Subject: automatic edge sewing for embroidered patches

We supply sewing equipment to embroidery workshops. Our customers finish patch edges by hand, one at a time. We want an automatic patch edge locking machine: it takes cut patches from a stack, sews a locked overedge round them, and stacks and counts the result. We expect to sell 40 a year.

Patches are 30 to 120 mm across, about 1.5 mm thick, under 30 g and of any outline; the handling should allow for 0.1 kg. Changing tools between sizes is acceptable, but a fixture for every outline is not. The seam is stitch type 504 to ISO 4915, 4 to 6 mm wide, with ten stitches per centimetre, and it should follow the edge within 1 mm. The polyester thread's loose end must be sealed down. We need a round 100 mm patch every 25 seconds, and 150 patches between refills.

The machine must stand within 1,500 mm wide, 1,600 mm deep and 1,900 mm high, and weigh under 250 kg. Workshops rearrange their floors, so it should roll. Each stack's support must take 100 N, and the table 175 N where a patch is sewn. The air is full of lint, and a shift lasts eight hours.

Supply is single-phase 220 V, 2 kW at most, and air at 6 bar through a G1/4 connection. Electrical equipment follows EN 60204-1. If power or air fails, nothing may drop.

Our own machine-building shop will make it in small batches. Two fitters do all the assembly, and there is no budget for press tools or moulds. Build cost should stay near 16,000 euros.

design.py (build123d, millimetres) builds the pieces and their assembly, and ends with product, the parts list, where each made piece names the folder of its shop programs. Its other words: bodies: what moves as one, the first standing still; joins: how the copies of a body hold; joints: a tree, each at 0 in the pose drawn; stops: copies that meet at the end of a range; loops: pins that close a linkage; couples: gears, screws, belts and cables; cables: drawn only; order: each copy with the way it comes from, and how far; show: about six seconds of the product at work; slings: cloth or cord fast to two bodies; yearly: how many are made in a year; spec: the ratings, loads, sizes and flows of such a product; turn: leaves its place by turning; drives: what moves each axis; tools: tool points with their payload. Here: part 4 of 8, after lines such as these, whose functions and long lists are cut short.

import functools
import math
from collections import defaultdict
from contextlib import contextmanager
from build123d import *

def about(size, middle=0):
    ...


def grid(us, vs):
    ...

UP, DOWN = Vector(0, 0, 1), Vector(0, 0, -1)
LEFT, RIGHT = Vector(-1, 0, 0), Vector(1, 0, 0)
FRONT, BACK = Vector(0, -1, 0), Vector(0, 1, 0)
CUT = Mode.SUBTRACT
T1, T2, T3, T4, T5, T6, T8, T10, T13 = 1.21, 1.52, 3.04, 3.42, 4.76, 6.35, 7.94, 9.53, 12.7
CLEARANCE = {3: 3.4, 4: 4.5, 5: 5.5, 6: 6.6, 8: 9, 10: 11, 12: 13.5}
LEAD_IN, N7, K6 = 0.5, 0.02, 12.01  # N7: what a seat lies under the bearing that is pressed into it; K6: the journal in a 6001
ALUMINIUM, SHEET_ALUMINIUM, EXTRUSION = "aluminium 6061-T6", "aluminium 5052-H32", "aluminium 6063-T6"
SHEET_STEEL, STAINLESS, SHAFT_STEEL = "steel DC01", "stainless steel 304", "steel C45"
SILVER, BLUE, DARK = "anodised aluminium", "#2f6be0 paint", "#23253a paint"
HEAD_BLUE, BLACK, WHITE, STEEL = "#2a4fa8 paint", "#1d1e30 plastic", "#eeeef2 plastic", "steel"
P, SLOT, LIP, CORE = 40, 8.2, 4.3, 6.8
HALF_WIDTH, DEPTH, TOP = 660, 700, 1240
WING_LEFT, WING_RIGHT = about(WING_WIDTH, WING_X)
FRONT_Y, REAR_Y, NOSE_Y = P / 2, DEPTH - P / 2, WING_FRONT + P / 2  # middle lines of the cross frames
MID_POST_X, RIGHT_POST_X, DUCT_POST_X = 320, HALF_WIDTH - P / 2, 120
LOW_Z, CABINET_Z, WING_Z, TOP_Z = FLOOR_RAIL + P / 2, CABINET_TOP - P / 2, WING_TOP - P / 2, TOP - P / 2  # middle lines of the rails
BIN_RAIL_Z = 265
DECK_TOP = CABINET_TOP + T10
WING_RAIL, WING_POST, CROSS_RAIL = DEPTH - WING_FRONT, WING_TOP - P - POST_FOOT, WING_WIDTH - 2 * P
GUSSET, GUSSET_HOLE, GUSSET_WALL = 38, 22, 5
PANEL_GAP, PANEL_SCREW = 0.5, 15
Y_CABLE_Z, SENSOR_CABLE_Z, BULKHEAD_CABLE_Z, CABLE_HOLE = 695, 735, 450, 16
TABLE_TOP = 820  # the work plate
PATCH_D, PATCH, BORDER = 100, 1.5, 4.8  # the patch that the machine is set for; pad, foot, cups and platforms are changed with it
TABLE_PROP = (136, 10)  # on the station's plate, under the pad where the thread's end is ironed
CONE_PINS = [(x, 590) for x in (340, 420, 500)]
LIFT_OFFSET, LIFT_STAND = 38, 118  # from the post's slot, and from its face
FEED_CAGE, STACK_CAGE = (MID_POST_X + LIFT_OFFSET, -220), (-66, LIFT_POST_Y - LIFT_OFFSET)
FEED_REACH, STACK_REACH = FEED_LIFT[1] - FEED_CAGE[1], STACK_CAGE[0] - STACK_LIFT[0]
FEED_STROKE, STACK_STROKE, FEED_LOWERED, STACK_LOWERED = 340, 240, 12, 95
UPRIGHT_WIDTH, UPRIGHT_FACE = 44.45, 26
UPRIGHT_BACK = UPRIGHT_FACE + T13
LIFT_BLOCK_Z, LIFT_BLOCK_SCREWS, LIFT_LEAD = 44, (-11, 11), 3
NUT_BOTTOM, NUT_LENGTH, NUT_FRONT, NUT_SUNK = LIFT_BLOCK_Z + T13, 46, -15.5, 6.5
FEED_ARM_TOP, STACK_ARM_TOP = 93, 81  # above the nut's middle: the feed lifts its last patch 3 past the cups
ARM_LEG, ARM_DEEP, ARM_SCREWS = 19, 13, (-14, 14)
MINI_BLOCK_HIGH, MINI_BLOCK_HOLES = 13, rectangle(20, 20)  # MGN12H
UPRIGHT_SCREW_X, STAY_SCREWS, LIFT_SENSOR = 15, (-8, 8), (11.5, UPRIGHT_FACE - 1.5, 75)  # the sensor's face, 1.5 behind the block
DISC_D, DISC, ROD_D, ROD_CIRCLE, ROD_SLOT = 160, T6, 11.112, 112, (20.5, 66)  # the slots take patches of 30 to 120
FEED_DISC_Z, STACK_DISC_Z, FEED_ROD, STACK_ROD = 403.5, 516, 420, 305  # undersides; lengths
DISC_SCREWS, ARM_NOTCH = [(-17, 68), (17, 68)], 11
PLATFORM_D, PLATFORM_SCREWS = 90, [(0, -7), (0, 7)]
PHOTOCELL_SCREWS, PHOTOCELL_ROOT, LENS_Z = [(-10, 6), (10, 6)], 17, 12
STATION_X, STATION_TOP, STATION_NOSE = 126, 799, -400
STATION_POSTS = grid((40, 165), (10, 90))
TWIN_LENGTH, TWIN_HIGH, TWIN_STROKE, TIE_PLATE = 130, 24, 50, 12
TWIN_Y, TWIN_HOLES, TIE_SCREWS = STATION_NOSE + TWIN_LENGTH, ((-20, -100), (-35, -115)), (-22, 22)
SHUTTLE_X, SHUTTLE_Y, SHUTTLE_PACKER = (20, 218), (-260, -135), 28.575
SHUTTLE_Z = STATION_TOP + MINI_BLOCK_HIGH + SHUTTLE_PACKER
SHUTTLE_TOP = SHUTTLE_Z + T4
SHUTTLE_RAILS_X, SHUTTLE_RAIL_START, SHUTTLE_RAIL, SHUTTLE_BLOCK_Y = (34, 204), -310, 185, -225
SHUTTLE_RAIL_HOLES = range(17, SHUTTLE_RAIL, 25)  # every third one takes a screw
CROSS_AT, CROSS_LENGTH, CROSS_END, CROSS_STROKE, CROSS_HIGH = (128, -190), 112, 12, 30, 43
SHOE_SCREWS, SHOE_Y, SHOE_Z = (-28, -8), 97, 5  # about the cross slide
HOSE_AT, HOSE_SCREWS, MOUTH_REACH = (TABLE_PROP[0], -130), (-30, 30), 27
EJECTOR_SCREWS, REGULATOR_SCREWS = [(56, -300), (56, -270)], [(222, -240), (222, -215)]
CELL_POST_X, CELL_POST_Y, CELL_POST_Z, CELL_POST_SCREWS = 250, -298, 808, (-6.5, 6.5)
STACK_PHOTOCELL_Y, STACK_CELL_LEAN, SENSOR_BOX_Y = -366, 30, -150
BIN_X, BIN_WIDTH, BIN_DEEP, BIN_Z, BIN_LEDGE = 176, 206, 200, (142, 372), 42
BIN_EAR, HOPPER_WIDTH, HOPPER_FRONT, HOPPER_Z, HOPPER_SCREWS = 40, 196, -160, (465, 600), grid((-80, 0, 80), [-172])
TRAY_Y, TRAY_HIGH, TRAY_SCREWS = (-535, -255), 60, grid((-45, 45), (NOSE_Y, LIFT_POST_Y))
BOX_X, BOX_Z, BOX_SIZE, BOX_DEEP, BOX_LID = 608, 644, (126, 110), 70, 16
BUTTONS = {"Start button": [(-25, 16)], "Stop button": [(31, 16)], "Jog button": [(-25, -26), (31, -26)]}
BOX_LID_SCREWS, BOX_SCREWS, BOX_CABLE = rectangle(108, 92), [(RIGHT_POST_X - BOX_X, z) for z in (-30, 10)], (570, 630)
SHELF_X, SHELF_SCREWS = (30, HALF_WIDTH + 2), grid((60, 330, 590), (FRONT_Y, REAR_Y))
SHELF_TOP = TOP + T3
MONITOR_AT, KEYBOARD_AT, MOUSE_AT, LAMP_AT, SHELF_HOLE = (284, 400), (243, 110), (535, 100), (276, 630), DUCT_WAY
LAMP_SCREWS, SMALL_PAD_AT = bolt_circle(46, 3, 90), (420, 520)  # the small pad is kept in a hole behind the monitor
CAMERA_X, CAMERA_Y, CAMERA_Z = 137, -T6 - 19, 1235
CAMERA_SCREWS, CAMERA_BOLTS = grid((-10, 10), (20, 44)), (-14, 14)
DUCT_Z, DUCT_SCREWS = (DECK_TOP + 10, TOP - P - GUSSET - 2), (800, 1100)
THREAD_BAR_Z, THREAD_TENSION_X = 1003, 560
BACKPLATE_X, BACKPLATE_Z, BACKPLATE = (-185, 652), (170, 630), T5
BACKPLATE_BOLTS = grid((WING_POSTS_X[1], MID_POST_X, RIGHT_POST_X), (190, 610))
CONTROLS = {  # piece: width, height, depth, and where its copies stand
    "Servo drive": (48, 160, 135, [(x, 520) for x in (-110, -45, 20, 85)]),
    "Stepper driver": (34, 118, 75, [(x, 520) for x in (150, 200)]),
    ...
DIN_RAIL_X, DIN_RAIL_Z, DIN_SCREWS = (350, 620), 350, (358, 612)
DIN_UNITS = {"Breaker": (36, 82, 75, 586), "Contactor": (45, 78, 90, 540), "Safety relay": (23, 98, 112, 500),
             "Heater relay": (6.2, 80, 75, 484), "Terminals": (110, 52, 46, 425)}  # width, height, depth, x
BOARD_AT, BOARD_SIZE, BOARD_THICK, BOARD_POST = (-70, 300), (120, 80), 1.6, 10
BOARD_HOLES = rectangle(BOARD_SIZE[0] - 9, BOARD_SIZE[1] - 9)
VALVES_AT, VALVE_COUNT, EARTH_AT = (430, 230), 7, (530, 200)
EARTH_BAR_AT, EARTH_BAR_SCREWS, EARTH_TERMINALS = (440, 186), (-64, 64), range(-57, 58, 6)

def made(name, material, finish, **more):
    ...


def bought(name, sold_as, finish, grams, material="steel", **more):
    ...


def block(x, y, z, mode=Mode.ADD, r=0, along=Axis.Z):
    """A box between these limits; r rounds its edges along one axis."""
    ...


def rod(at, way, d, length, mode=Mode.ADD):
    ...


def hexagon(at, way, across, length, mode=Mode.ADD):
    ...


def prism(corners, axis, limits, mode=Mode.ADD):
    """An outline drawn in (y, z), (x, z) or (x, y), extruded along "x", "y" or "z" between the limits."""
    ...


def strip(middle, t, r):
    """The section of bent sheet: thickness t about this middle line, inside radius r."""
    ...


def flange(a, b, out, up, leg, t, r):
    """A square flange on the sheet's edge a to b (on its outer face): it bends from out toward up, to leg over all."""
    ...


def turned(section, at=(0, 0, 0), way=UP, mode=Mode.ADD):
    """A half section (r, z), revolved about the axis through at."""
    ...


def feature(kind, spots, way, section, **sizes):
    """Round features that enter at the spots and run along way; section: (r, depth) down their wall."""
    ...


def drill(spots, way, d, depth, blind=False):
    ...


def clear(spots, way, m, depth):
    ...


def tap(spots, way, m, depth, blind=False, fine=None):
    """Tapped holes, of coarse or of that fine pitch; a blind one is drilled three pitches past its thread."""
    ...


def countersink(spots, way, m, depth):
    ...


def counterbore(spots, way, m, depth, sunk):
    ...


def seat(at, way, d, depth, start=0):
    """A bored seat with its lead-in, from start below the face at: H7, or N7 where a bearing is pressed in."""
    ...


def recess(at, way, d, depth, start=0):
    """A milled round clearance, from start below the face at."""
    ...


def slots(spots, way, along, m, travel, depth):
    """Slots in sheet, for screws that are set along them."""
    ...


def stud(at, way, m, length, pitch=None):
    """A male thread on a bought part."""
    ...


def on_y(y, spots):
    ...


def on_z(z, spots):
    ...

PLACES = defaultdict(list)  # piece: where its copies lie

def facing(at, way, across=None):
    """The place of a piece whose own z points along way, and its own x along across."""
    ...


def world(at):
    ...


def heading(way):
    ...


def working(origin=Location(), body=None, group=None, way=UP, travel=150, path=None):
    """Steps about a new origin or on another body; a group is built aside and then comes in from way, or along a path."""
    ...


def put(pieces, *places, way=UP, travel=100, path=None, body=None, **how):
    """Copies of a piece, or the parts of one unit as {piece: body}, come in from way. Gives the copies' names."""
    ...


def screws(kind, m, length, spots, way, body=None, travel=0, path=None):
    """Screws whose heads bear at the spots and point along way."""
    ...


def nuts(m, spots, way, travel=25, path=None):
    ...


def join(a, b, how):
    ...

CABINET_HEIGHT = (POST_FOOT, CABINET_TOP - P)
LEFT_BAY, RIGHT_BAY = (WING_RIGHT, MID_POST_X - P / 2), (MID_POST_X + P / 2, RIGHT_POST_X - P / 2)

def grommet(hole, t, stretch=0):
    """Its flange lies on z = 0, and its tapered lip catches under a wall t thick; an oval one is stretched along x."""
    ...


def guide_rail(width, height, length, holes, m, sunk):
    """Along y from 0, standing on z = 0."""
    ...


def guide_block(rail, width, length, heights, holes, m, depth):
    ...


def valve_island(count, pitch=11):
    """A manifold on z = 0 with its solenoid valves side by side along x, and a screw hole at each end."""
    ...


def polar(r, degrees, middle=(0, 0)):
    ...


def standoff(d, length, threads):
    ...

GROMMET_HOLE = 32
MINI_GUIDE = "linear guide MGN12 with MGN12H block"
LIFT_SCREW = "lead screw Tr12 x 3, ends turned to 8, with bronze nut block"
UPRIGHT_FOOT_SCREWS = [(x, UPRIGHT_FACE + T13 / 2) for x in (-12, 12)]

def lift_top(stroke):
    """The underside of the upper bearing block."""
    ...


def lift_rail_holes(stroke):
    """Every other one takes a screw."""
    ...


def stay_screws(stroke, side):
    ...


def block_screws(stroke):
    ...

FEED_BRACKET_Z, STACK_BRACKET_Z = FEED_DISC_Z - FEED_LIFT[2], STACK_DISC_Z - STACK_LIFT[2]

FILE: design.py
def bracket_screws(z):
    return grid((-UPRIGHT_SCREW_X, UPRIGHT_SCREW_X), [z + 45])


def upright(stroke, side, bracket_z):
    with BuildPart() as bar:
        block(about(UPRIGHT_WIDTH), (UPRIGHT_FACE, UPRIGHT_BACK), (T6, lift_top(stroke) + T13))
        tap(on_z(T6, UPRIGHT_FOOT_SCREWS), UP, 5, 11, blind=True)
        tap([(0, UPRIGHT_FACE, NUT_BOTTOM + 1 + z) for z in lift_rail_holes(stroke)[::2]], BACK, 3, T13)
        countersink(on_y(UPRIGHT_FACE, stay_screws(stroke, side) + bracket_screws(bracket_z)), BACK, 4, T13)
        countersink(on_y(UPRIGHT_BACK, block_screws(stroke)), FRONT, 4, T13)
        tap(on_y(UPRIGHT_FACE, [LIFT_SENSOR[::2]]), BACK, 8, T13, fine=1)
    return bar.part


@made("Feed upright", ALUMINIUM, "#8a8aa0 anodised aluminium")
def make_feed_upright():
    return upright(FEED_STROKE, -1, FEED_BRACKET_Z)


@made("Stack upright", ALUMINIUM, "#8a8aa0 anodised aluminium")
def make_stack_upright():
    return upright(STACK_STROKE, 1, STACK_BRACKET_Z)


@made("Lift stay", "mild steel S235", "zinc steel")
def make_lift_stay():
    web, near, far = -UPRIGHT_WIDTH / 2 + T5 / 2, UPRIGHT_BACK + T5 / 2, LIFT_STAND - T5 / 2
    with BuildPart() as stay:
        prism(strip([(UPRIGHT_WIDTH / 2, near), (web, near), (web, far), (-LIFT_OFFSET - 14, far)], T5, T5), "z", about(36))
        tap([(UPRIGHT_SCREW_X, UPRIGHT_BACK, z) for z in STAY_SCREWS], BACK, 4, T5)
        clear([(-LIFT_OFFSET, LIFT_STAND, z) for z in STAY_SCREWS], FRONT, 6, T5)
    return stay.part


@made("Lift block", ALUMINIUM, "#8a8aa0 anodised aluminium")
def make_lift_block():
    with BuildPart() as housing:
        prism([(-17, -14.5, 4), (17, -14.5, 4), (17, UPRIGHT_FACE), (-17, UPRIGHT_FACE)], "z", (-T13, 0))
        seat((0, 0, 0), DOWN, 22 - N7, 7.5)
        recess((0, 0, 0), DOWN, 18, T13, start=7.5)
        tap([(x, UPRIGHT_FACE, -T13 / 2) for x in LIFT_BLOCK_SCREWS], FRONT, 4, 9, blind=True)
    return housing.part


def lift_screw(stroke):
    start, low, high = 24, NUT_BOTTOM - 0.5, lift_top(stroke) + 0.5
    with BuildPart() as screw:
        turned([(0, start), (3.5, start), (4, start + 0.5), (4, low), (6, low), (6, high), (4, high), (4, high + 8.5), (3.5, high + 9), (0, high + 9)])
    return screw.part


@bought("Feed screw", LIFT_SCREW, STEEL, 330)
def make_feed_screw():
    return lift_screw(FEED_STROKE)


@bought("Stack screw", LIFT_SCREW, STEEL, 250)
def make_stack_screw():
    return lift_screw(STACK_STROKE)


@bought("Lift nut", LIFT_SCREW, "#4a4a60 paint", 310, "phosphor bronze")
def make_lift_nut():
    back = UPRIGHT_FACE - MINI_BLOCK_HIGH
    with BuildPart() as nut:
        block(about(30), (NUT_FRONT, back), about(NUT_LENGTH), r=1.5)
        Hole(6.05)
        counterbore(on_y(NUT_FRONT, MINI_BLOCK_HOLES), BACK, 3, back - NUT_FRONT, NUT_SUNK)
        tap([(0, NUT_FRONT, z) for z in ARM_SCREWS], BACK, 4, 6.8, blind=True)
    return nut.part


def lift_rail(stroke):
    return guide_rail(12, 8, stroke + NUT_LENGTH - 2, lift_rail_holes(stroke), 3, 4.5)


@bought("Feed rail", MINI_GUIDE, STEEL, 250)
def make_feed_rail():
    return lift_rail(FEED_STROKE)


@bought("Stack rail", MINI_GUIDE, STEEL, 185)
def make_stack_rail():
    return lift_rail(STACK_STROKE)


@bought("Mini block", MINI_GUIDE, STEEL, 54)
def make_mini_block():
    return guide_block((12, 8), 27, 45.4, (3, MINI_BLOCK_HIGH), MINI_BLOCK_HOLES, 3, 3.5)


def lift_arm(reach, top):
    """About the middle of the nut. It stands on edge, and passes between the rods at their closest."""
    leg, tip, foot = NUT_FRONT - ARM_LEG, -reach - 13, -NUT_LENGTH / 2
    with BuildPart() as arm:
        prism([(NUT_FRONT, foot), (NUT_FRONT, top, 2), (tip, top), (tip, top - ARM_DEEP, 4), (leg, top - ARM_DEEP, 8), (leg, foot, 2)], "x", about(T8))
        clear([(0, leg, z) for z in ARM_SCREWS], BACK, 4, ARM_LEG)
        tap([(x, y - reach, top) for x, y in PLATFORM_SCREWS], DOWN, 4, ARM_DEEP)
    return arm.part


@made("Feed arm", ALUMINIUM, "#62627a anodised aluminium")
def make_feed_arm():
    return lift_arm(FEED_REACH, FEED_ARM_TOP)


@made("Stack arm", ALUMINIUM, "#62627a anodised aluminium")
def make_stack_arm():
    return lift_arm(STACK_REACH, STACK_ARM_TOP)


@made("Platform", STAINLESS, "#8f909c stainless steel")
def make_platform():
    with BuildPart() as platform:
        rod((0, 0, 0), UP, PLATFORM_D, T3)
        countersink(on_z(T3, PLATFORM_SCREWS), DOWN, 4, T3)
    return platform.part


@made("Cage disc", STAINLESS, "#8f909c stainless steel")
def make_cage_disc():
    with BuildPart() as disc:
        with BuildSketch():
            Circle(DISC_D / 2)
            with PolarLocations(sum(ROD_SLOT) / 2, 6):
                SlotCenterToCenter(ROD_SLOT[1] - ROD_SLOT[0], CLEARANCE[6], mode=CUT)  # the rods are set to the patch
            with Locations((0, DISC_D / 2)):
                RectangleRounded(ARM_NOTCH, 38, 2, mode=CUT)
        extrude(amount=DISC)
        countersink(on_z(DISC, DISC_SCREWS), DOWN, 5, DISC)
    return disc.part


@made("Feed rod", "alloy steel 42CrMo4", "chrome")
def make_feed_rod():
    return standoff(ROD_D, FEED_ROD, (6, 0))


@made("Stack rod", "alloy steel 42CrMo4", "chrome")
def make_stack_rod():
    return standoff(ROD_D, STACK_ROD, (6, 0))


def cage_bracket(reach, z):
    """It reaches round the upright and under the disc; the nut and the arm pass through it."""
    back, nose, w, bend = UPRIGHT_BACK + T6, DISC_SCREWS[0][1] - 10 - reach, 50, 3 * T6
    with BuildPart() as bracket:
        prism([(-26, nose, 4), (0, nose - 7, 20), (26, nose, 4), (w, -15, 8), (w, back - bend), (-w, back - bend), (-w, -15, 8)], "z", (z - T6, z))
        flange((-w, back - bend, z - T6), (w, back - bend, z - T6), BACK, UP, 40, T6, 2 * T6)
        prism([(-w, z - T6 + 40), (w, z - T6 + 40), (38, z + 62, 5), (-38, z + 62, 5)], "y", (UPRIGHT_BACK, back))
        block(about(UPRIGHT_WIDTH + 3), (-20, back + 1), (z - T6, z + 20), CUT)
        block(about(ARM_NOTCH), (NUT_FRONT - ARM_LEG - 6, 0), (z - T6, z), CUT)
        tap(on_y(UPRIGHT_BACK, bracket_screws(z)), BACK, 4, T6)
        tap([(x, y - reach, z) for x, y in DISC_SCREWS], DOWN, 5, T6)
    return bracket.part


@made("Feed bracket", "structural steel S355", DARK)
def make_feed_bracket():
    return cage_bracket(FEED_REACH, FEED_BRACKET_Z)


@made("Stack bracket", "structural steel S355", DARK)
def make_stack_bracket():
    return cage_bracket(STACK_REACH, STACK_BRACKET_Z)


def cell_corner(screw, lean):
    """The place of a photocell's bracket: the corner between its root, which that screw holds, and its arm."""
    return Pos(screw) * Pos(T2 / 2, -PHOTOCELL_ROOT, 0) * Rot(Z=-lean)


def cell_bracket(screw, lean, cage, length):
    """Its arm runs along x, and holds the cell where it looks between two rods at the cage's middle, whatever the patch's size."""
    square, along = Vector(*polar(1, lean)), Vector(*polar(1, 90 + lean))
    with BuildPart() as bracket:
        prism(strip([along * (PHOTOCELL_ROOT + 11), (0, 0), (length, 0)], T2, T2), "z", about(28))
        prism([(12, -14), (length, -14), (length, -2), (24, -2, 6)], "y", about(T2), CUT)
        clear([along * PHOTOCELL_ROOT - square * T2 / 2], square, 6, T2)
        clear([cell_spot(screw, lean, cage) + (x, -T2, z) for x, z in PHOTOCELL_SCREWS], BACK, 3, T2)
    return bracket.part


def cell_spot(screw, lean, cage):
    return Vector((cell_corner(screw, lean).inverse() * Pos(*cage)).position.X, T2 / 2, 0)


FEED_CELL = ((CELL_POST_X + T13, CELL_POST_Y, CELL_POST_Z), 0, FEED_CAGE)
STACK_CELL = ((WING_RIGHT, STACK_PHOTOCELL_Y, WING_Z), STACK_CELL_LEAN, STACK_CAGE)


@made("Photocell bracket", STAINLESS, "#8f909c stainless steel")
def make_photocell_bracket():
    return cell_bracket(*FEED_CELL, 114)


@made("Stack cell bracket", STAINLESS, "#8f909c stainless steel")
def make_stack_cell_bracket():
    return cell_bracket(*STACK_CELL, 104)


@bought("Photocell", "diffuse photoelectric sensor 24 V NPN, range 100", BLACK, 10, "ABS")
def make_photocell():
    with BuildPart() as cell:
        block(about(31), (0, 16), (1, 20), r=2, along=Axis.Y)
        rod((0, 16, LENS_Z), BACK, 8, 1)
        tap(on_y(0, PHOTOCELL_SCREWS), BACK, 3, 7, blind=True)
    return cell.part


@bought("Sensor box", "sensor distribution box 24 V, 8 ports", WHITE, 240, "ABS")
def make_sensor_box():
    with BuildPart() as box:
        block((0, 92), about(58), (-36, 12), r=4, along=Axis.Y)
        block((0, 3), about(96), about(22), r=4, along=Axis.X)
        block((4, 88), (-29, -28.5), (-32, 8), CUT, r=2, along=Axis.Y)
        clear([(0, y, 0) for y in (-39, 39)], RIGHT, 6, 3)
    return box.part


# ---------------------------------------------------------------- Thread-end station

SHUTTLE_RAIL_SPOTS = [(x, SHUTTLE_RAIL_START + y) for x in SHUTTLE_RAILS_X for y in SHUTTLE_RAIL_HOLES[::3]]
SHUTTLE_SCREWS = [(x + u, SHUTTLE_BLOCK_Y + v) for x in SHUTTLE_RAILS_X for u, v in MINI_BLOCK_HOLES]
DRIVER_SCREWS = [(STATION_X + x, TWIN_Y + TIE_PLATE + 19) for x in TIE_SCREWS]
CROSS_SCREWS = [(CROSS_AT[0] + side * (CROSS_LENGTH + CROSS_END) / 2, CROSS_AT[1]) for side in (-1, 1)]


@made("Station post", ALUMINIUM, SILVER)
def make_station_post():
    return standoff(19.05, STATION_TOP - T10 - DECK_TOP, (6, 6))

@made("Station plate", ALUMINIUM, SILVER)
def make_station_plate():
    (left, right), tip = about(60, STATION_X), CELL_POST_X
    with BuildPart() as plate:
        prism([(left, STATION_NOSE, 1), (right, STATION_NOSE, 1), (right, -378, 5), (tip, CELL_POST_Y - 14, 1), (tip, CELL_POST_Y + 14, 1), (236, -270, 8),
               (236, -100, 15), (185, -20, 15), (185, 108, 10), (20, 108, 10), (20, -60, 15), (4, -100, 15), (4, -318, 5), (left, -378, 5)], "z", (-T10, 0))
        block(about(40, HOSE_AT[0]), (HOSE_AT[1] - 20, HOSE_AT[1] + TWIN_STROKE + MOUTH_REACH + 1), (-T10, 0), CUT, r=18)
        countersink(on_z(0, STATION_POSTS), DOWN, 6, T10)
        countersink([(*TABLE_PROP, -T10)], UP, 4, T10)
        tap([(STATION_X, TWIN_Y + y, 0) for pair in TWIN_HOLES for y in pair], DOWN, 4, T10)
        tap(on_z(0, SHUTTLE_RAIL_SPOTS), DOWN, 3, T10)
        countersink(on_z(0, EJECTOR_SCREWS + REGULATOR_SCREWS), DOWN, 4, T10)
        tap([(tip, CELL_POST_Y + y, -T10 / 2) for y in CELL_POST_SCREWS], LEFT, 4, 9, blind=True)
    return plate.part


TWIN_ROD = "twin-rod air cylinder, bore 16, stroke 50, 6 bar, with two reed switches"


@bought("Twin cylinder", TWIN_ROD, "#b4b4c4 paint", 400, "aluminium 6061-T6")
def make_twin_cylinder():
    with BuildPart() as body:
        block(about(60), (-TWIN_LENGTH, 0), (0, TWIN_HIGH), r=1.5, along=Axis.Y)
        for x in (-14, 14):
            rod((x, -4, TWIN_HIGH / 2), FRONT, 16, TWIN_STROKE + 8, CUT)
            rod((x, 0, TWIN_HIGH / 2), FRONT, 8.06, 4, CUT)
            turned([(0, 0), (9, 0), (9, 3), (6, 3), (6, 1.5), (0, 1.5)], (x, -TWIN_LENGTH, TWIN_HIGH / 2), BACK, CUT)
        block(about(4), (-TWIN_LENGTH, 0), (TWIN_HIGH - 3, TWIN_HIGH), CUT)
        counterbore([(0, y, TWIN_HIGH) for pair in TWIN_HOLES for y in pair], DOWN, 4, TWIN_HIGH, 7)
    return body.part


@bought("Twin rods", TWIN_ROD, STEEL, 150)
def make_twin_rods():
    with BuildPart() as rods:
        block(about(58), (0, TIE_PLATE), (1, TWIN_HIGH - 1), r=1.5, along=Axis.Y)
        for x in (-14, 14):
            rod((x, 0, TWIN_HIGH / 2), FRONT, 8, TWIN_STROKE + 4)
            rod((x, -TWIN_STROKE - 4, TWIN_HIGH / 2), FRONT, 15.94, 8)
        tap([(x, TIE_PLATE, TWIN_HIGH / 2) for x in TIE_SCREWS], FRONT, 4, TIE_PLATE)
    return rods.part


@bought("Shuttle rail", MINI_GUIDE, STEEL, 120)
def make_shuttle_rail():
    return guide_rail(12, 8, SHUTTLE_RAIL, SHUTTLE_RAIL_HOLES, 3, 4.5)


@made("Shuttle packer", ALUMINIUM, SILVER)
def make_shuttle_packer():
    with BuildPart() as packer:
        block(about(SHUTTLE_PACKER), about(40), (0, SHUTTLE_PACKER))
        clear(on_z(SHUTTLE_PACKER, MINI_BLOCK_HOLES), DOWN, 3, SHUTTLE_PACKER)
    return packer.part


@made("Shuttle driver", SHEET_STEEL, "zinc steel")
def make_shuttle_driver():
    wall, top = TWIN_Y + TIE_PLATE + T3 / 2, SHUTTLE_Z - T3 / 2
    with BuildPart() as driver:
        prism(strip([(wall, STATION_TOP + 3), (wall, top), (DRIVER_SCREWS[0][1] + 8, top)], T3, T3), "x", about(58, STATION_X))
        clear([(STATION_X + x, TWIN_Y + TIE_PLATE, STATION_TOP + TWIN_HIGH / 2) for x in TIE_SCREWS], BACK, 4, T3)
        tap(on_z(SHUTTLE_Z, DRIVER_SCREWS), DOWN, 3, T3)
    return driver.part


@made("Shuttle table", STAINLESS, "#b0aec0 stainless steel")
def make_shuttle_table():
    with BuildPart() as table:
        block(SHUTTLE_X, SHUTTLE_Y, (0, T4), r=2)
        countersink(on_z(T4, SHUTTLE_SCREWS + DRIVER_SCREWS), DOWN, 3, T4)
        clear(on_z(T4, CROSS_SCREWS), DOWN, 4, T4)
    return table.part


CROSS_SLIDE = "rodless air cylinder, bore 20, stroke 30, 6 bar, with two reed switches"
TONGUE = (-38, 2)


@bought("Cross barrel", CROSS_SLIDE, "#f2f2f6 paint", 380, "aluminium 6061-T6")
def make_cross_barrel():
    with BuildPart() as barrel:
        block(about(CROSS_LENGTH), about(38), (0, CROSS_HIGH), r=2, along=Axis.X)
        for z in (20, 32):
            block(about(CROSS_LENGTH), (-19, -16), about(3.5, z), CUT)  # grooves for the reed switches
        block((TONGUE[0], TONGUE[1] + CROSS_STROKE), (-2, 19), about(12.1, 24), CUT)
        block((TONGUE[0], TONGUE[1] + CROSS_STROKE), (-10.05, 10.05), about(20.1, 24), CUT)
    return barrel.part


@bought("Cross end", CROSS_SLIDE, "#85849a paint", 48, "aluminium A380")
def make_cross_end():
    with BuildPart() as end:
        block(about(CROSS_END), about(38), (0, CROSS_HIGH), r=2, along=Axis.X)
        for z in (11, 22, 33):
            block(about(CROSS_END), (-19, -17.5), about(2, z), CUT)
        counterbore([(0, 0, CROSS_HIGH)], DOWN, 4, CROSS_HIGH, 6)
    return end.part


@bought("Cross slider", CROSS_SLIDE, "#b4b4c4 paint", 105, "aluminium 6061-T6")
def make_cross_slider():
    with BuildPart() as slider:
        block(TONGUE, about(20), about(20, 24))
        block(TONGUE, (10, 20), about(12, 24))
        block(TONGUE, (19.1, 31), (8, 40), r=1.5, along=Axis.Y)
        tap([(x, 31, 28) for x in SHOE_SCREWS], FRONT, 4, 9, blind=True)
    return slider.part


@made("Shoe arm", STAINLESS, "#8f909c stainless steel")
def make_shoe_arm():
    wall, low = 31 + T3 / 2, SHOE_Z + T3 / 2
    with BuildPart() as arm:
        prism(strip([(wall, 38), (wall, low), (SHOE_Y + 12, low)], T3, T3), "x", TONGUE)
        slots([(x, 31, 28) for x in SHOE_SCREWS], BACK, UP, 4, 4, T3)  # the shoe is set to the patch's thickness
        clear([(x, SHOE_Y, SHOE_Z) for x in SHOE_SCREWS], UP, 4, T3)
    return arm.part


@made("Shoe guard", STAINLESS, "#8f909c stainless steel")
def make_shoe_guard():
    """A hood on the shoe's ceramic spacer, with 5 of air all round; its skirts clear the pad."""
    (left, right), (front, back), bend = about(46, sum(TONGUE) / 2), about(40, SHOE_Y), 2 * T1
    x, y = (left + bend, right - bend), (front + bend, back - bend)
    with BuildPart() as guard:
        block(x, y, (SHOE_Z - T1, SHOE_Z))
        for edge, out in zip(x, (LEFT, RIGHT)):
            flange((edge, y[0] + 0.4, SHOE_Z), (edge, y[1] - 0.4, SHOE_Z), out, DOWN, 20, T1, T1)
        for edge, out in zip(y, (FRONT, BACK)):
            flange((x[0] + 0.4, edge, SHOE_Z), (x[1] - 0.4, edge, SHOE_Z), out, DOWN, 20, T1, T1)
        clear([(u, SHOE_Y, SHOE_Z) for u in SHOE_SCREWS], DOWN, 4, T1)
    return guard.part


@bought("Hot shoe", "heating shoe 24 V 40 W on a ceramic spacer, with thermostat and thermal fuse", "brass", 170, "brass C360")
def make_hot_shoe():
    sole, top = TABLE_TOP + PATCH - 0.3 - SHUTTLE_TOP, SHOE_Z - T1  # its arm springs, and presses it on
    with BuildPart() as shoe:
        prism([(SHOE_Y - 14, sole, 1), (SHOE_Y + 14, sole, 5), (SHOE_Y + 14, top), (SHOE_Y - 14, top)], "x", (TONGUE[0] + 3, TONGUE[1] - 3))
        tap([(x, SHOE_Y, top) for x in SHOE_SCREWS], DOWN, 4, 9, blind=True)
    return shoe.part


HOSE_TOP = STATION_TOP - T10 - 6
MOUTH = Vector(0, MOUTH_REACH, TABLE_TOP - 1 - HOSE_TOP)  # at the end of its stroke it lies 1 from the work plate's edge, and 2 from the patch's


@made("Hose arm", SHEET_STEEL, "zinc steel")
def make_hose_arm():
    (x, y), wall, bend = HOSE_AT, TWIN_Y + TIE_PLATE, 2 * T2
    (left, right), top = about(58, STATION_X), HOSE_TOP + T2
    with BuildPart() as arm:
        prism([(left, wall + bend), (right, wall + bend), (right, wall + 30, 10), (x + 38, y - 30, 10), (x + 38, y + 30, 10), (left, y + 30, 10)], "z", (HOSE_TOP, top))
        flange((left, wall + bend, top), (right, wall + bend, top), FRONT, DOWN, 16, T2, T2)
        rod((x, y, HOSE_TOP), UP, 36, T2, CUT)
        clear([(x + u, y, top) for u in HOSE_SCREWS], DOWN, 4, T2)
        clear([(STATION_X + u, wall, STATION_TOP - T10 - TWIN_HIGH / 2) for u in TIE_SCREWS], BACK, 4, T2)
    return arm.part


CONVEYOR, CONVEYOR_HIGH = "air conveyor with slanted nozzle, 6 bar, and ribbed hose 45 x 120", 21


@bought("Suction nozzle", CONVEYOR, SILVER, 60, ALUMINIUM)
def make_suction_nozzle():
    """It is metal, for its mouth lies close under the hot shoe."""
    root = MOUTH.normalized() * -10
    with BuildPart() as nozzle:
        rod(root, MOUTH, 19, MOUTH.length + 20)
        block(about(30), about(120), (0, MOUTH.Z), Mode.INTERSECT)
        turned([(0, 0), (22.5, 0), (22.5, -CONVEYOR_HIGH), (18, -CONVEYOR_HIGH), (18, -3), (0, -3)])
        rod(root, MOUTH, 16, MOUTH.length + 20, CUT)
        with BuildSketch(Plane.XY.offset(-8)):
            SlotOverall(72, 24)
            Circle(20, mode=CUT)
        extrude(amount=8)
        tap([(x, 0, 0) for x in HOSE_SCREWS], DOWN, 4, 8)
    return nozzle.part


@bought("Suction hose", CONVEYOR, "#9a98b4 plastic", 55, "PVC")
def make_suction_hose():
    ribs = [corner for k in range(13) for corner in ((20, -22 - 8 * k), (22.5, -25 - 8 * k), (22.5, -27 - 8 * k))]
    with BuildPart() as hose:
        turned([(18, -CONVEYOR_HIGH), (22.5, -CONVEYOR_HIGH), *ribs, (20, -126), (18, -126)])
    return hose.part


EJECTOR_INTAKE, EJECTOR_EXHAUST = Vector(-27, 52, -14), Vector(2, 54, -17)  # the ends of its two spigots for 10 x 7.5 hose


@bought("Ejector", "vacuum conveying ejector, bore 6, 6 bar, with silencer and water trap", "#a9a6c0 plastic", 110, "acetal (POM)")
def make_ejector():
    with BuildPart() as ejector:
        block((-14, 14), (-8, 38), (-10, 0), r=2)
        for end, d, length in ((EJECTOR_INTAKE, 27, 56), (EJECTOR_EXHAUST, 32, 66)):
            rod(end + FRONT * 10, FRONT, d, length)
            rod(end, FRONT, 8, 10)
            rod(end, FRONT, 6, 16, CUT)
        rod((-40, 10, -14), RIGHT, 10, 30)
        tap([(0, y - EJECTOR_SCREWS[0][1], 0) for _, y in EJECTOR_SCREWS], DOWN, 4, 9, blind=True)
    return ejector.part


@bought("Tube union", "push-in union for 5 mm tube", "#e8dc6a plastic", 2, "acetal (POM)")
def make_tube_union():
    with BuildPart() as union:
        turned([(2.5, -11), (4, -11), (4, -9), (5, -9), (5, 9), (4, 9), (4, 11), (2.5, 11)])
    return union.part


Y_PORT, Y_OUTLETS = 12, (-4.75, 4.75)


@bought("Y union", "push-in Y union for 4 mm tube", "#e8dc6a plastic", 3, "acetal (POM)")
def make_y_union():
    with BuildPart() as union:
        block(about(19), about(9.5), (-2, Y_PORT), r=4.5)
        rod((0, 0, 0), DOWN, 9, Y_PORT)
        rod((0, 0, 0), DOWN, 4, Y_PORT, CUT)
        for x in Y_OUTLETS:
            rod((x, 0, 0), UP, 4, Y_PORT, CUT)
        block(about(11), about(3), (-0.5, 2), CUT)
    return union.part


REGULATOR = "air filter regulator G1/4, 0 to 8 bar"
GAUGE_AT = (-8, -8, -19)


@bought("Regulator", REGULATOR, "#5e2a50 paint", 150, "aluminium A380")
def make_regulator():
    with BuildPart() as regulator:
        block((-14, 22), (-8, 33), (-36, 0), r=3)
        tap([(0, y - REGULATOR_SCREWS[0][1], 0) for _, y in REGULATOR_SCREWS], DOWN, 4, 9, blind=True)
        feature("tap", [GAUGE_AT], BACK, [(9.728 / 2, 0), (9.728 / 2, 8)], m=9.728, pitch=0.907, thread=8)
    return regulator.part


@bought("Gauge", "pressure gauge 36 mm, 0 to 10 bar, G1/8 at the back", "#7b7b94 plastic", 25, "ABS")
def make_gauge():
    with BuildPart() as gauge:
        turned([(0, 0), (18, 0), (18, 16, 2), (15, 16), (15, 15), (0, 15)], GAUGE_AT, FRONT)
        stud(GAUGE_AT, BACK, 9.728, 6, pitch=0.907)  # G1/8
    return gauge.part


@made("Photocell post", ALUMINIUM, SILVER)
def make_photocell_post():
    with BuildPart() as post:
        block((0, T13), about(25.4), about(70))
        tap([(T13, 0, 0)], LEFT, 6, T13)
        countersink([(T13, y, STATION_TOP - T10 / 2 - CELL_POST_Z) for y in CELL_POST_SCREWS], LEFT, 4, T13)
    return post.part


# ---------------------------------------------------------------- Waste bin and tray

BIN_SCREWS, THUMB_HEAD = [(side * (BIN_WIDTH / 2 + 12.5), BIN_RAIL_Z) for side in (-1, 1)], 14
BIN_EAR_Z, BIN_LAP = BIN_RAIL_Z - sum(BIN_Z) / 2, 16  # lifted by the first, the bin comes off its two slackened screws


@made("Bin", SHEET_STEEL, BLUE)
def make_bin():
    """Front, floor and ledge, with the laps that the sides are spot welded to."""
    (low, top), w, front, bend = BIN_Z, BIN_WIDTH / 2 - T1, -BIN_DEEP, 2 * T1
    with BuildPart() as bin_:
        block((bend - w, w - bend), (front, front + T1), (low + bend, top - bend))
        for z, out, leg in ((low + bend, DOWN, BIN_DEEP - 1), (top - bend, UP, BIN_LEDGE)):
            flange((bend + 0.4 - w, front, z), (w - bend - 0.4, front, z), out, BACK, leg, T1, T1)
        for out in (LEFT, RIGHT):
            flange((out.X * (w - bend), front, low + bend + 0.4), (out.X * (w - bend), front, top - bend - 0.4), out, BACK, BIN_LAP, T1, T1)
        clear(on_z(top, HOPPER_SCREWS), DOWN, 4, T1)
    return bin_.part


@made("Bin side", SHEET_STEEL, BLUE)
def make_bin_side():
    """The right side, about its middle height; turned over, it is the left one."""
    h, w, bend, ear = (BIN_Z[1] - BIN_Z[0]) / 2, BIN_WIDTH / 2, 2 * T1, abs(BIN_EAR_Z) + 10
    with BuildPart() as side:
        prism([(bend - BIN_DEEP, -h), (-8, -h), (-8, -ear), (-bend, -ear), (-bend, ear), (-8, ear), (-8, h), (bend - BIN_DEEP, h)], "x", (w - T1, w))
        flange((w - T1, -bend, -ear), (w - T1, -bend, ear), BACK, RIGHT, BIN_EAR + T1, T1, T1)
        keyhole = (BIN_SCREWS[1][0], 0, 0)
        slots([keyhole], FRONT, UP, 6, 2 * BIN_EAR_Z, T1)
        rod(keyhole, FRONT, THUMB_HEAD + 1, T1, CUT)
    return side.part


@made("Bin back", SHEET_STEEL, BLUE)
def make_bin_back():
    w, wall = BIN_WIDTH / 2 - 1.5 * T1, -1 - T1 / 2
    with BuildPart() as back:
        prism(strip([(-w, -BIN_LAP - 5), (-w, wall), (w, wall), (w, -BIN_LAP - 5)], T1, T1), "z", (BIN_Z[0] + T1, BIN_Z[1]))
    return back.part


@bought("Thumb screw", "knurled thumb screw M6 x 10, head 14 x 12", "zinc steel", 16)
def make_thumb_screw():
    r = THUMB_HEAD / 2
    with BuildPart() as screw:
        turned([(0, 0), (r, 0), (r, 2), (r - 2, 3), (r - 2, 5), (r, 6), (r, 12, 1), (0, 12)])
        stud((0, 0, 0), DOWN, 6, 10)
    return screw.part


@made("Hopper", SHEET_STEEL, BLUE)
def make_hopper():
    low, (lip, top), w, front, bend = BIN_Z[1], HOPPER_Z, HOPPER_WIDTH / 2, HOPPER_FRONT, 2 * T1
    with BuildPart() as hopper:
        block((bend - w, w - bend), (front, front + T1), (low + bend, lip))
        flange((bend + 0.4 - w, front + T1, low + bend), (w - bend - 0.4, front + T1, low + bend), DOWN, FRONT, 22, T1, T1)
        for out in (LEFT, RIGHT):
            side, foot = out.X, low + bend + 0.4
            flange((side * (w - bend), front, foot), (side * (w - bend), front, lip), out, BACK, 12, T1, T1)
            prism([(front + 12, foot), (-3, foot, 2), (-3, top, 3), (-25, top, 8), (front + 12, lip)], "x", sorted((side * w, side * (w - T1))))
        clear(on_z(low, HOPPER_SCREWS), UP, 4, T1)
    return hopper.part


@made("Tray", SHEET_STEEL, "#45445e paint")
def make_tray():
    (front, back), w, bend = TRAY_Y, CROSS_RAIL / 2 - 2, 2 * T1
    inner = w - bend
    with BuildPart() as tray:
        prism([(-inner, front), (22 - w, NOSE_Y - 12, 5), (w - 22, NOSE_Y - 12, 5), (inner, front), (inner, back - bend), (-inner, back - bend)], "z", (0, T1))
        for out in (LEFT, RIGHT):
            flange((out.X * inner, front, 0), (out.X * inner, back - bend - 0.4, 0), out, UP, TRAY_HIGH, T1, T1)
        flange((0.4 - inner, back - bend, 0), (inner - 0.4, back - bend, 0), BACK, UP, TRAY_HIGH, T1, T1)
        clear(on_z(0, TRAY_SCREWS), UP, 6, T1)
    return tray.part


# ---------------------------------------------------------------- Button box and door fittings

BUTTON_BOX = "control station box 126 x 110 x 70, four 22 mm holes"


@bought("Button box", BUTTON_BOX, WHITE, 170, "ABS")
def make_button_box():
    (w, h), front = BOX_SIZE, BOX_LID - BOX_DEEP
    with BuildPart() as box:
        block(about(w), (front, 0), about(h), r=7, along=Axis.Y)
        block(about(w - 6), (front, -3), about(h - 6), CUT, r=4, along=Axis.Y)
        for x, z in BOX_LID_SCREWS:
            rod((x * 1.02, front, z * 1.02), BACK, 13, -front - 1)
        tap(on_y(front, BOX_LID_SCREWS), BACK, 4, 12, blind=True)
        clear(on_y(0, BOX_SCREWS), FRONT, 6, 3)
        drill([(RIGHT_BAY[1] - PANEL_SCREW - BOX_X, 0, CABINET_HEIGHT[1] - PANEL_SCREW - BOX_Z)], FRONT, 11, 3)  # over the door's screw
        drill([(BOX_CABLE[0] - BOX_X, 0, BOX_CABLE[1] - BOX_Z)], FRONT, CABLE_HOLE + 8, 3)  # round the door's grommet
    return box.part


@bought("Button lid", BUTTON_BOX, WHITE, 70, "ABS")
def make_button_lid():
    (w, h), front = BOX_SIZE, -BOX_DEEP
    with BuildPart() as lid:
        block(about(w), (front, front + BOX_LID), about(h), r=7, along=Axis.Y)
        fillet(lid.edges().group_by(Axis.Y)[0], 2)
        block(about(w - 6), (front + 3, 0), about(h - 6), CUT, r=4, along=Axis.Y)
        for x, z in BOX_LID_SCREWS:
            rod((x * 1.02, front + 2, z * 1.02), BACK, 13, BOX_LID - 2)
        counterbore(on_y(front, BOX_LID_SCREWS), BACK, 4, BOX_LID, 5)
        drill(on_y(front, sum(BUTTONS.values(), [])), BACK, 22.3, 3)
    return lid.part


def push_button():
    with BuildPart() as button:
        turned([(0, 0), (11, 0), (11, 8, 2), (0, 9)])
        stud((0, 0, 0), DOWN, 22, 14, pitch=1)
        rod((0, 0, -14), DOWN, 19, 22)
    return button.part


PUSH_BUTTON = "push button 22 mm, 1 NO + 1 NC, 24 V, with bezel and ring nut"


@bought("Start button", PUSH_BUTTON, "#1f8f5a plastic", 18, "PC")
def make_start_button():
    return push_button()


@bought("Stop button", PUSH_BUTTON, "#8e1640 plastic", 18, "PC")
def make_stop_button():
    return push_button()


@bought("Jog button", PUSH_BUTTON, "#f0d08a plastic", 18, "PC")
def make_jog_button():
    return push_button()


@bought("Button bezel", PUSH_BUTTON, "chrome", 4, "aluminium 6061-T6")
def make_button_bezel():
    with BuildPart() as bezel:
        turned([(11, 0), (15, 0), (15, 5), (13.5, 7.5), (11, 7.5)])
    return bezel.part


def ring_nut(m, across):
    with BuildPart() as nut:
        hexagon((0, 0, 0), UP, across, 4)
        feature("tap", [(0, 0, 0)], UP, [(m / 2, 0), (m / 2, 4)], m=m, pitch=1, thread=4)
    return nut.part


@bought("Button nut", "ring nut M22 x 1", BLACK, 1.2, "PA6")
def make_button_nut():
    return ring_nut(22, 27)


@bought("Panel nut", "panel nut M19 x 1", "zinc steel", 4.3)
def make_panel_nut():
    return ring_nut(19, 22)


@bought("Key switch", "key switch 19 mm, 24 V, with dust cap", BLACK, 14, "PA6-GF30")
def make_key_switch():
    with BuildPart() as switch:
        turned([(0, 0), (13, 0), (13, 5, 3), (0, 5)])
        block(about(6), (-20, 4), (0, 8), r=2.5)
        stud((0, 0, 0), DOWN, 19, 22, pitch=1)
    return switch.part


@bought("Mains inlet", "mains inlet connector, 3 poles, 250 V 16 A, keyed, 19 mm", "zinc steel", 42, "zinc")
def make_mains_inlet():
    with BuildPart() as inlet:
        turned([(0, 0), (12, 0), (12, 3), (10, 3), (10, 14), (8, 14), (8, 4), (0, 4)])
        block(about(2), (6.5, 9), (4, 14))
        stud((0, 0, 0), DOWN, 19, 12, pitch=1)
    return inlet.part


@bought("Air inlet", "bulkhead union G1/4 to 8 mm tube", "brass", 28, "brass C360")
def make_air_inlet():
    with BuildPart() as inlet:
        hexagon((0, 0, 0), UP, 22, 10)
        stud((0, 0, 0), DOWN, 19, 12, pitch=1)
        Hole(4)
        feature("tap", [(0, 0, 10)], DOWN, [(13.157 / 2, 0), (13.157 / 2, 9)], m=13.157, pitch=1.337, thread=9)  # G1/4
    return inlet.part


@bought("Door pull", "snap-in flush pull for a 15 x 54 cut-out", BLACK, 6, "ABS")
def make_door_pull():
    with BuildPart() as pull:
        block(about(21), about(62), (0, 2.5), r=2)
        block(about(14.8), about(53.8), (-12, 0), r=1)
        for side in (-1, 1):
            prism([(side * 7.4, -T2), (side * 7.9, -T2), (side * 7.4, -T2 - 4)], "y", about(16))
        block(about(12.4), about(50), (-10.8, 2.5), CUT, r=1)
    return pull.part


# ---------------------------------------------------------------- Shelf, monitor, lamp and camera

@made("Shelf", SHEET_ALUMINIUM, SILVER)
def make_shelf():
    with BuildPart() as shelf:
        block(SHELF_X, (0, DEPTH), (0, T3), r=3)
        clear(on_z(T3, SHELF_SCREWS + [SMALL_PAD_AT]), DOWN, 6, T3)
        clear([(LAMP_AT[0] + x, LAMP_AT[1] + y, T3) for x, y in LAMP_SCREWS], DOWN, 4, T3)
        drill(on_z(T3, [SHELF_HOLE]), DOWN, GROMMET_HOLE, T3)
    return shelf.part


@bought("Shelf grommet", "rubber grommet for a 32 mm hole in 3 mm sheet", "black rubber", 3, "rubber")
def make_shelf_grommet():
    return grommet(GROMMET_HOLE, T3)


MONITOR = "monitor 19 inch, 220 V 20 W, on its stand"
SCREEN_Z = (1268 - SHELF_TOP, 1520 - SHELF_TOP)


@bought("Monitor", MONITOR, "#3d3f62 plastic", 2100, "ABS")
def make_monitor():
    low, top = SCREEN_Z
    with BuildPart() as monitor:
        block(about(426), (0, 14), SCREEN_Z, r=3, along=Axis.Y)
        block(about(406), (0, 3), (low + 20, top - 10), CUT)
        block(about(240), (14, 34), (low + 30, top - 70), r=12, along=Axis.Y)
        block(about(60), (34, 50), (8, low + 110), r=6)
        block(about(210), (-50, 100), (0, 10), r=40)
    return monitor.part


@bought("Screen", MONITOR, "#63658a plastic", 200, "PC")
def make_screen():
    with BuildPart() as screen:
        block(about(406), (1.5, 3), (SCREEN_Z[0] + 20, SCREEN_Z[1] - 10))
    return screen.part


@bought("Keyboard", "USB keyboard, full size", "#2c2d50 plastic", 520, "ABS")
def make_keyboard():
    rows = [(-52 + 21 * k, 8 + 1.1 * k) for k in range(6)]
    keys = [Pos(x, y, z + 2) for y, z in rows for x in range(-190, 191, 19) if x not in (76, 133)]
    with BuildPart() as keyboard:
        prism([(-68, 0), (68, 0), (68, 15, 2), (-68, 8, 2)], "x", about(414))
        with Locations(*keys):
            Box(16, 17, 8)
    return keyboard.part


@bought("Mouse", "USB mouse", "#2c2d50 plastic", 55, "ABS")
def make_mouse():
    with BuildPart() as mouse:
        prism([(-38, 0), (38, 0), (38, 27, 14), (-12, 27, 30), (-38, 12, 8)], "y", about(56))
        fillet([e for e in mouse.edges() if abs(e.center().Y) > 27 and e.center().Z > 1], 7)
    return mouse.part


TOWER_LAMP = "signal tower 48 mm, red and green LED, 24 V 2 W, on a pole"
LAMP_TIERS = [z - SHELF_TOP for z in (1500, 1549, 1617, 1688, 1702)]


@bought("Lamp pole", TOWER_LAMP, WHITE, 130, "ABS")
def make_lamp_pole():
    with BuildPart() as pole:
        turned([(5, 0), (30, 0), (30, 3), (14, 3), (11, 22), (9, 22), (9, LAMP_TIERS[0] - 12), (24, LAMP_TIERS[0]), (24, LAMP_TIERS[1]), (5, LAMP_TIERS[1])])
        clear(on_z(3, LAMP_SCREWS), DOWN, 4, 3)
    return pole.part


def lamp_tier(low, top):
    with BuildPart() as tier:
        turned([(21, low), (24, low), (24, top - 3), (23, top - 3), (23, top), (21, top)])
    return tier.part


@bought("Green tier", TOWER_LAMP, "#3fd49a plastic", 34, "PC")
def make_green_tier():
    return lamp_tier(*LAMP_TIERS[1:3])


@bought("Red tier", TOWER_LAMP, "#d23a70 plastic", 35, "PC")
def make_red_tier():
    return lamp_tier(*LAMP_TIERS[2:4])


@bought("Lamp cap", TOWER_LAMP, WHITE, 24, "ABS")
def make_lamp_cap():
    with BuildPart() as cap:
        turned([(0, LAMP_TIERS[3]), (24, LAMP_TIERS[3]), (24, LAMP_TIERS[4], 6), (0, LAMP_TIERS[4])])
    return cap.part


@made("Camera plate", ALUMINIUM, SILVER)
def make_camera_plate():
    with BuildPart() as plate:
        prism([(-25, TOP - P + 4, 3), (25, TOP - P + 4, 3), (25, TOP - 4, 3), (19, TOP + 2, 3), (19, CAMERA_Z + 54, 3), (-19, CAMERA_Z + 54, 3), (-19, TOP + 2, 3), (-25, TOP - 4, 3)], "y", (-T6, 0))
        countersink([(x, -T6, TOP_Z) for x in CAMERA_BOLTS], BACK, 6, T6)
        countersink([(x, 0, CAMERA_Z + z) for x, z in CAMERA_SCREWS], FRONT, 3, T6)
    return plate.part


@bought("Camera", "industrial camera 5 Mpx, GigE, 24 V 3 W, C mount", "#eeeef2 paint", 150, "aluminium A380")
def make_camera():
    with BuildPart() as camera:
        block(about(42), about(38), (0, 54), r=3, along=Axis.Y)
        block(about(5), (-19, -18), (26, 46), CUT)
        block(about(16), about(14), (54, 62), r=1)  # keyed socket
        tap(on_y(19, CAMERA_SCREWS), FRONT, 3, 5, blind=True)
        feature("tap", [(0, 0, 0)], UP, [(12.7, 0), (12.7, 6)], m=25.4, pitch=0.794, thread=6)  # C mount
    return camera.part


@bought("Lens", "lens 12 mm, C mount, filter thread M27 x 0.5", "#23233c paint", 70, "aluminium 6061-T6")
def make_lens():
    with BuildPart() as lens:
        stud((0, 0, 0), UP, 25.4, 4, pitch=0.794)
        turned([(0, 0), (15, 0), (15, -10), (16, -10), (16, -18), (15, -18), (15, -24), (16, -24), (16, -32), (15, -32), (15, -39), (0, -39)])
        feature("tap", [(0, 0, -39)], UP, [(13.5, 0), (13.5, 5)], m=27, pitch=0.5, thread=5)
    return lens.part


@bought("Ring light", "LED ring light 118 mm, 24 V 6 W, on a filter thread M27 x 0.5", "#3a3b58 paint", 190, "aluminium 6061-T6")
def make_ring_light():
    with BuildPart() as light:
        stud((0, 0, 0), UP, 27, 4, pitch=0.5)
        turned([(0, 0), (59, 0), (59, -5), (47, -26), (38, -26), (38, -3), (0, -3)])
        Hole(11.5)
    return light.part


@bought("Duct", "slotted wiring duct 40 x 40 with lid, cut to 430", "#3b4390 plastic", 130, "PVC")
def make_duct():
    low, top = DUCT_Z
    with BuildPart() as duct:
        block((0, P), about(P), DUCT_Z, r=2)
        block((1.6, P - 1.6), about(P - 3.2), DUCT_Z, CUT, r=1)
        with Locations(*[(x, 0, z) for x in (15, 28) for z in range(int(low) + 42, int(top) - 36, 14)]):
            Box(7, P, 5, mode=CUT)
        for z in DUCT_Z:
            block(about(28, P / 2), (-P / 2, 0), about(64, z), CUT)  # fingers broken out for the leads
        clear([(0, 0, z) for z in DUCT_SCREWS], RIGHT, 6, 1.6)
        drill([(P, 0, z) for z in DUCT_SCREWS], LEFT, 12, 1.6)
    return duct.part


@made("Thread bar", ALUMINIUM, "#1f3c8c paint")
def make_thread_bar():
    with BuildPart() as bar:
        block((DUCT_POST_X - 15, RIGHT_POST_X + 15), (0, T13), about(T13))
        clear([(x, 0, 0) for x in (DUCT_POST_X, RIGHT_POST_X)], BACK, 6, T13)
        drill([(x, T13 / 2, T13 / 2) for x, _ in CONE_PINS], DOWN, 4, T13)  # thread eyes
        tap([(THREAD_TENSION_X, T13 / 2, T13 / 2)], DOWN, 5, T13)
    return bar.part


# ---------------------------------------------------------------- Controls

def control_screws(name):
    _, height, _, spots = CONTROLS[name]
    return [(x, z + side * (height / 2 + 7)) for x, z in spots for side in (-1, 1)]


VALVE_ISLAND_SCREWS = [(VALVES_AT[0] + side * (11 * VALVE_COUNT + 10) / 2, VALVES_AT[1]) for side in (-1, 1)]
EARTH_BAR_SPOTS = [(EARTH_BAR_AT[0] + x, EARTH_BAR_AT[1]) for x in EARTH_BAR_SCREWS]
BOARD_POSTS = [(BOARD_AT[0] + u, BOARD_AT[1] + v) for u, v in BOARD_HOLES]


@made("Backplate", SHEET_ALUMINIUM, "aluminium")
def make_backplate():
    with BuildPart() as plate:
        block(BACKPLATE_X, (0, BACKPLATE), BACKPLATE_Z, r=4, along=Axis.Y)
        clear(on_y(0, BACKPLATE_BOLTS), BACK, 6, BACKPLATE)
        tap(on_y(0, [s for name in CONTROLS for s in control_screws(name)] + VALVE_ISLAND_SCREWS + [(x, DIN_RAIL_Z) for x in DIN_SCREWS] + [EARTH_AT] + EARTH_BAR_SPOTS), BACK, 4, BACKPLATE)
        tap(on_y(0, BOARD_POSTS), BACK, 3, BACKPLATE)
    return plate.part


def control_case(name, fins=0):
    """Its back on y = 0, with a mounting tab above and below, cooling fins, and a row of keyed sockets in front."""
    width, height, depth, _ = CONTROLS[name]
    with BuildPart() as case:
        block(about(width), (-depth, 0), about(height), r=2, along=Axis.Y)
        block(about(min(width, 30)), (-2, 0), about(height + 26), r=3, along=Axis.Y)
        for k in range(fins):
            block((width / 2 - 8, width / 2), about(4, -12 - 8 * k), about(height), CUT)
        for z in (-0.3, 0, 0.3):
            block(about(0.6 * width), (-depth, 8 - depth), about(0.18 * height, z * height), CUT)
        clear([(0, 0, side * (height / 2 + 7)) for side in (-1, 1)], FRONT, 4, 2)
    return case.part


@bought("Servo drive", "AC servo drive 220 V, to 750 W, 4.5 A rated, 13.5 A peak, with safe torque off", "#3c3d4c plastic", 950, "ABS")
def make_servo_drive():
    return control_case("Servo drive", 10)


@bought("Stepper driver", "stepper driver 24 V, 4.2 A peak", BLACK, 280, "ABS")
def make_stepper_driver():
    return control_case("Stepper driver", 6)


@bought("Power supply", "power supply 220 V to 24 V 10 A, fused", "#b9bac4 plastic", 900, "ABS")
def make_power_supply():
    return control_case("Power supply", 9)


@bought("Computer", "fanless industrial computer 24 V 40 W", BLACK, 1700, "ABS")
def make_computer():
    return control_case("Computer", 4)


@bought("Motion controller", "six-axis motion controller 24 V 8 W, with 24 inputs and 16 outputs", "#3c3d4c plastic", 750, "ABS")
def make_motion_controller():
    return control_case("Motion controller")


@bought("Air unit", "air filter regulator G1/4, 0 to 8 bar, with soft-start and dump valve 24 V 2 W", "#b9bac4 plastic", 450, "aluminium A380")
def make_air_unit():
    return control_case("Air unit")


@bought("Mains filter", "mains filter 250 V 10 A", "#b9bac4 plastic", 150, "ABS")
def make_mains_filter():
    return control_case("Mains filter")


@bought("DIN rail", "top-hat rail 35 x 7.5 to EN 60715, cut to 270", "zinc steel", 100)
def make_din_rail():
    with BuildPart() as rail:
        prism(strip([(-7, -17.5), (-7, -13), (-0.5, -13), (-0.5, 13), (-7, 13), (-7, 17.5)], 1, 0.3), "x", DIN_RAIL_X)
        clear([(x, 0, 0) for x in DIN_SCREWS], FRONT, 4, 1)
    return rail.part


def din_unit(name):
    """Its foot hooks behind both lips of the rail."""
    width, height, depth, _ = DIN_UNITS[name]
    half = [(-7.5, 17.5), (-6.5, 17.5), (-6.5, 17), (-4.5, 17.6), (-4.5, 19), (-14, 19), (-14, 20), (-4.5, 20), (-4.5, height / 2), (-0.7 * depth, height / 2), (-0.7 * depth, 22), (-depth, 22)]
    with BuildPart() as unit:
        prism(half + [(y, -z) for y, z in half[::-1]], "x", about(width))
    return unit.part


@bought("Breaker", "circuit breaker with residual current trip, 2 poles, 250 V C10, 30 mA", WHITE, 210, "PA6")
def make_breaker():
    return din_unit("Breaker")


@bought("Contactor", "contactor 3 poles 12 A, coil 24 V", "#3c3d4c plastic", 320, "PA6")
def make_contactor():
    return din_unit("Contactor")


@bought("Safety relay", "safety relay 24 V, 2 channels, 4 contacts of 6 A", "#e6c21a plastic", 190, "PA6")
def make_safety_relay():
    return din_unit("Safety relay")


@bought("Heater relay", "solid-state relay, input 24 V 7 mA, output 24 V 3.5 A", "#9a9aae plastic", 35, "PA6")
def make_heater_relay():
    return din_unit("Heater relay")


@bought("Terminals", "block of 20 terminals 2.5 mm2, with fuse and earth terminals", "#9a9aae plastic", 260, "PA6")
def make_terminals():
    return din_unit("Terminals")


@bought("Cabinet valves", "manifold with 7 solenoid valves 5/2 with exhaust throttles, 24 V 1 W, 6 bar", "#c4c4d0 plastic", 350, "aluminium 6061-T6")
def make_cabinet_valves():
    return valve_island(VALVE_COUNT)


@bought("Earth bar", "earth bar 10 x 10, 20 screw terminals for 6 mm2", "brass", 110, "brass C360")
def make_earth_bar():
    with BuildPart() as bar:
        block(about(140), (-10, 0), about(10))
        for x in EARTH_TERMINALS:
            rod((x, -5, -5), UP, 3.5, 10, CUT)
            rod((x, -10, 0), FRONT, 5, 3)
        clear([(x, 0, 0) for x in EARTH_BAR_SCREWS], FRONT, 4, 10)
    return bar.part

@bought("Earth lug", "ring terminal M4, 2.5 mm2", "brass", 1, "copper")
def make_earth_lug():
    with BuildPart() as lug:
        turned([(2.15, 0), (4.5, 0), (4.5, 0.8), (2.15, 0.8)])
        block((4, 14), about(4), (0, 0.8))
        rod((8, 0, 2), RIGHT, 3.8, 6)
    return lug.part


@bought("Earth washer", "toothed lock washer DIN 6797 A4.3", "zinc steel", 0.2)
def make_earth_washer():
    with BuildPart() as washer:
        turned([(2.15, 0), (4, 0), (4, 0.5), (2.15, 0.5)])
    return washer.part


@bought("Board post", "hex spacer M3 x 10, male and female", "brass", 1.8, "brass C360")
def make_board_post():
    with BuildPart() as post:
        hexagon((0, 0, 0), UP, 5.5, BOARD_POST)
        stud((0, 0, 0), DOWN, 3, 5)
        tap([(0, 0, BOARD_POST)], DOWN, 3, 6, blind=True)
    return post.part


@made("IO board", "FR4", "#1d6b3a plastic")
def make_io_board():
    with BuildPart() as board:
        block(about(BOARD_SIZE[0]), about(BOARD_SIZE[1]), (0, BOARD_THICK))
        drill(on_z(0, BOARD_HOLES), UP, 3.2, BOARD_THICK)
    return board.part


# ---------------------------------------------------------------- Frame

def member(name, start, way, comes, screwed=(), length=0, travel=0):
    """A profile from start along way. Its end screws are started first, and their heads slide into the neighbours' slots."""
    place = facing(start, way, BACK if way == RIGHT else RIGHT)
    if not screwed:
        return put(name, place, way=comes, travel=travel)
    with working(group=f"{name.lower()} {len(PLACES[name]) + 1}", way=comes, travel=travel):
        copy = put(name, place)
        for end in screwed:
            out = way if end == "end" else -way
            screws("Button", 8, 20, [Vector(start) + way * length * (end == "end") + out * LIP], out)
    return copy


def twisted_in(name, at, out, along, sense=1):
    """A hammer head goes into the slot that runs along, on the face that looks out, and takes a quarter turn."""
    return put(name, facing(at, out, along), way=out, travel=12, turn=dict(at=world(at), axis=heading(out), angle=90 * sense))


def hammer_nuts(spots, out, along):
    for at in spots:
        twisted_in("Hammer nut", at, out, along)


def gusset(corner, u, v, along_u=True):
    """A corner bracket whose legs run from the corner along u and v; along_u: that leg lies on a profile."""
    corner = Vector(corner)
    hammer_nuts([corner + u * GUSSET_HOLE] * along_u, v, u)
    hammer_nuts([corner + v * GUSSET_HOLE], u, v)
    put("Gusset", facing(corner, v, u), way=(u + v).normalized(), travel=30)
    screws("Cap", 6, 14, [corner + u * GUSSET_HOLE + v * GUSSET_WALL], v, travel=50)
    screws("Cap", 6, 14, [corner + v * GUSSET_HOLE + u * GUSSET_WALL], u, travel=50)


EARTH_WIRES = []  # each from its lug to where the cabinet is open


def earth_lug(at, out, tail):
    """A toothed washer and a lug, on a spot that is left bare. Gives the start of its wire."""
    put("Earth washer", facing(at, out), way=out, travel=12)
    put("Earth lug", facing(at + out * 0.5, out, tail), way=out, travel=12)
    return [Vector(world(at + out * 2.5 + tail * reach)) for reach in (14, 33)]


def earth(sheet, at, inward, t=T2, tail=DOWN, then=()):
    """A flush stud in a sheet, with its lug and nut."""
    at = Vector(at)
    join(put("Earth stud", facing(at, inward), way=-inward, travel=12), sheet, "press")
    wire = earth_lug(at + inward * t, inward, tail)
    nuts(4, [at + inward * (t + 1.3)], inward, 12)
    EARTH_WIRES.append([*wire, *(then or [wire[1] + inward * 60])])


def earth_screw(at, out, tail, length):
    wire = earth_lug(Vector(at), out, tail)
    screws("Button", 4, length, [Vector(at) + out * 1.3], out)
    return wire
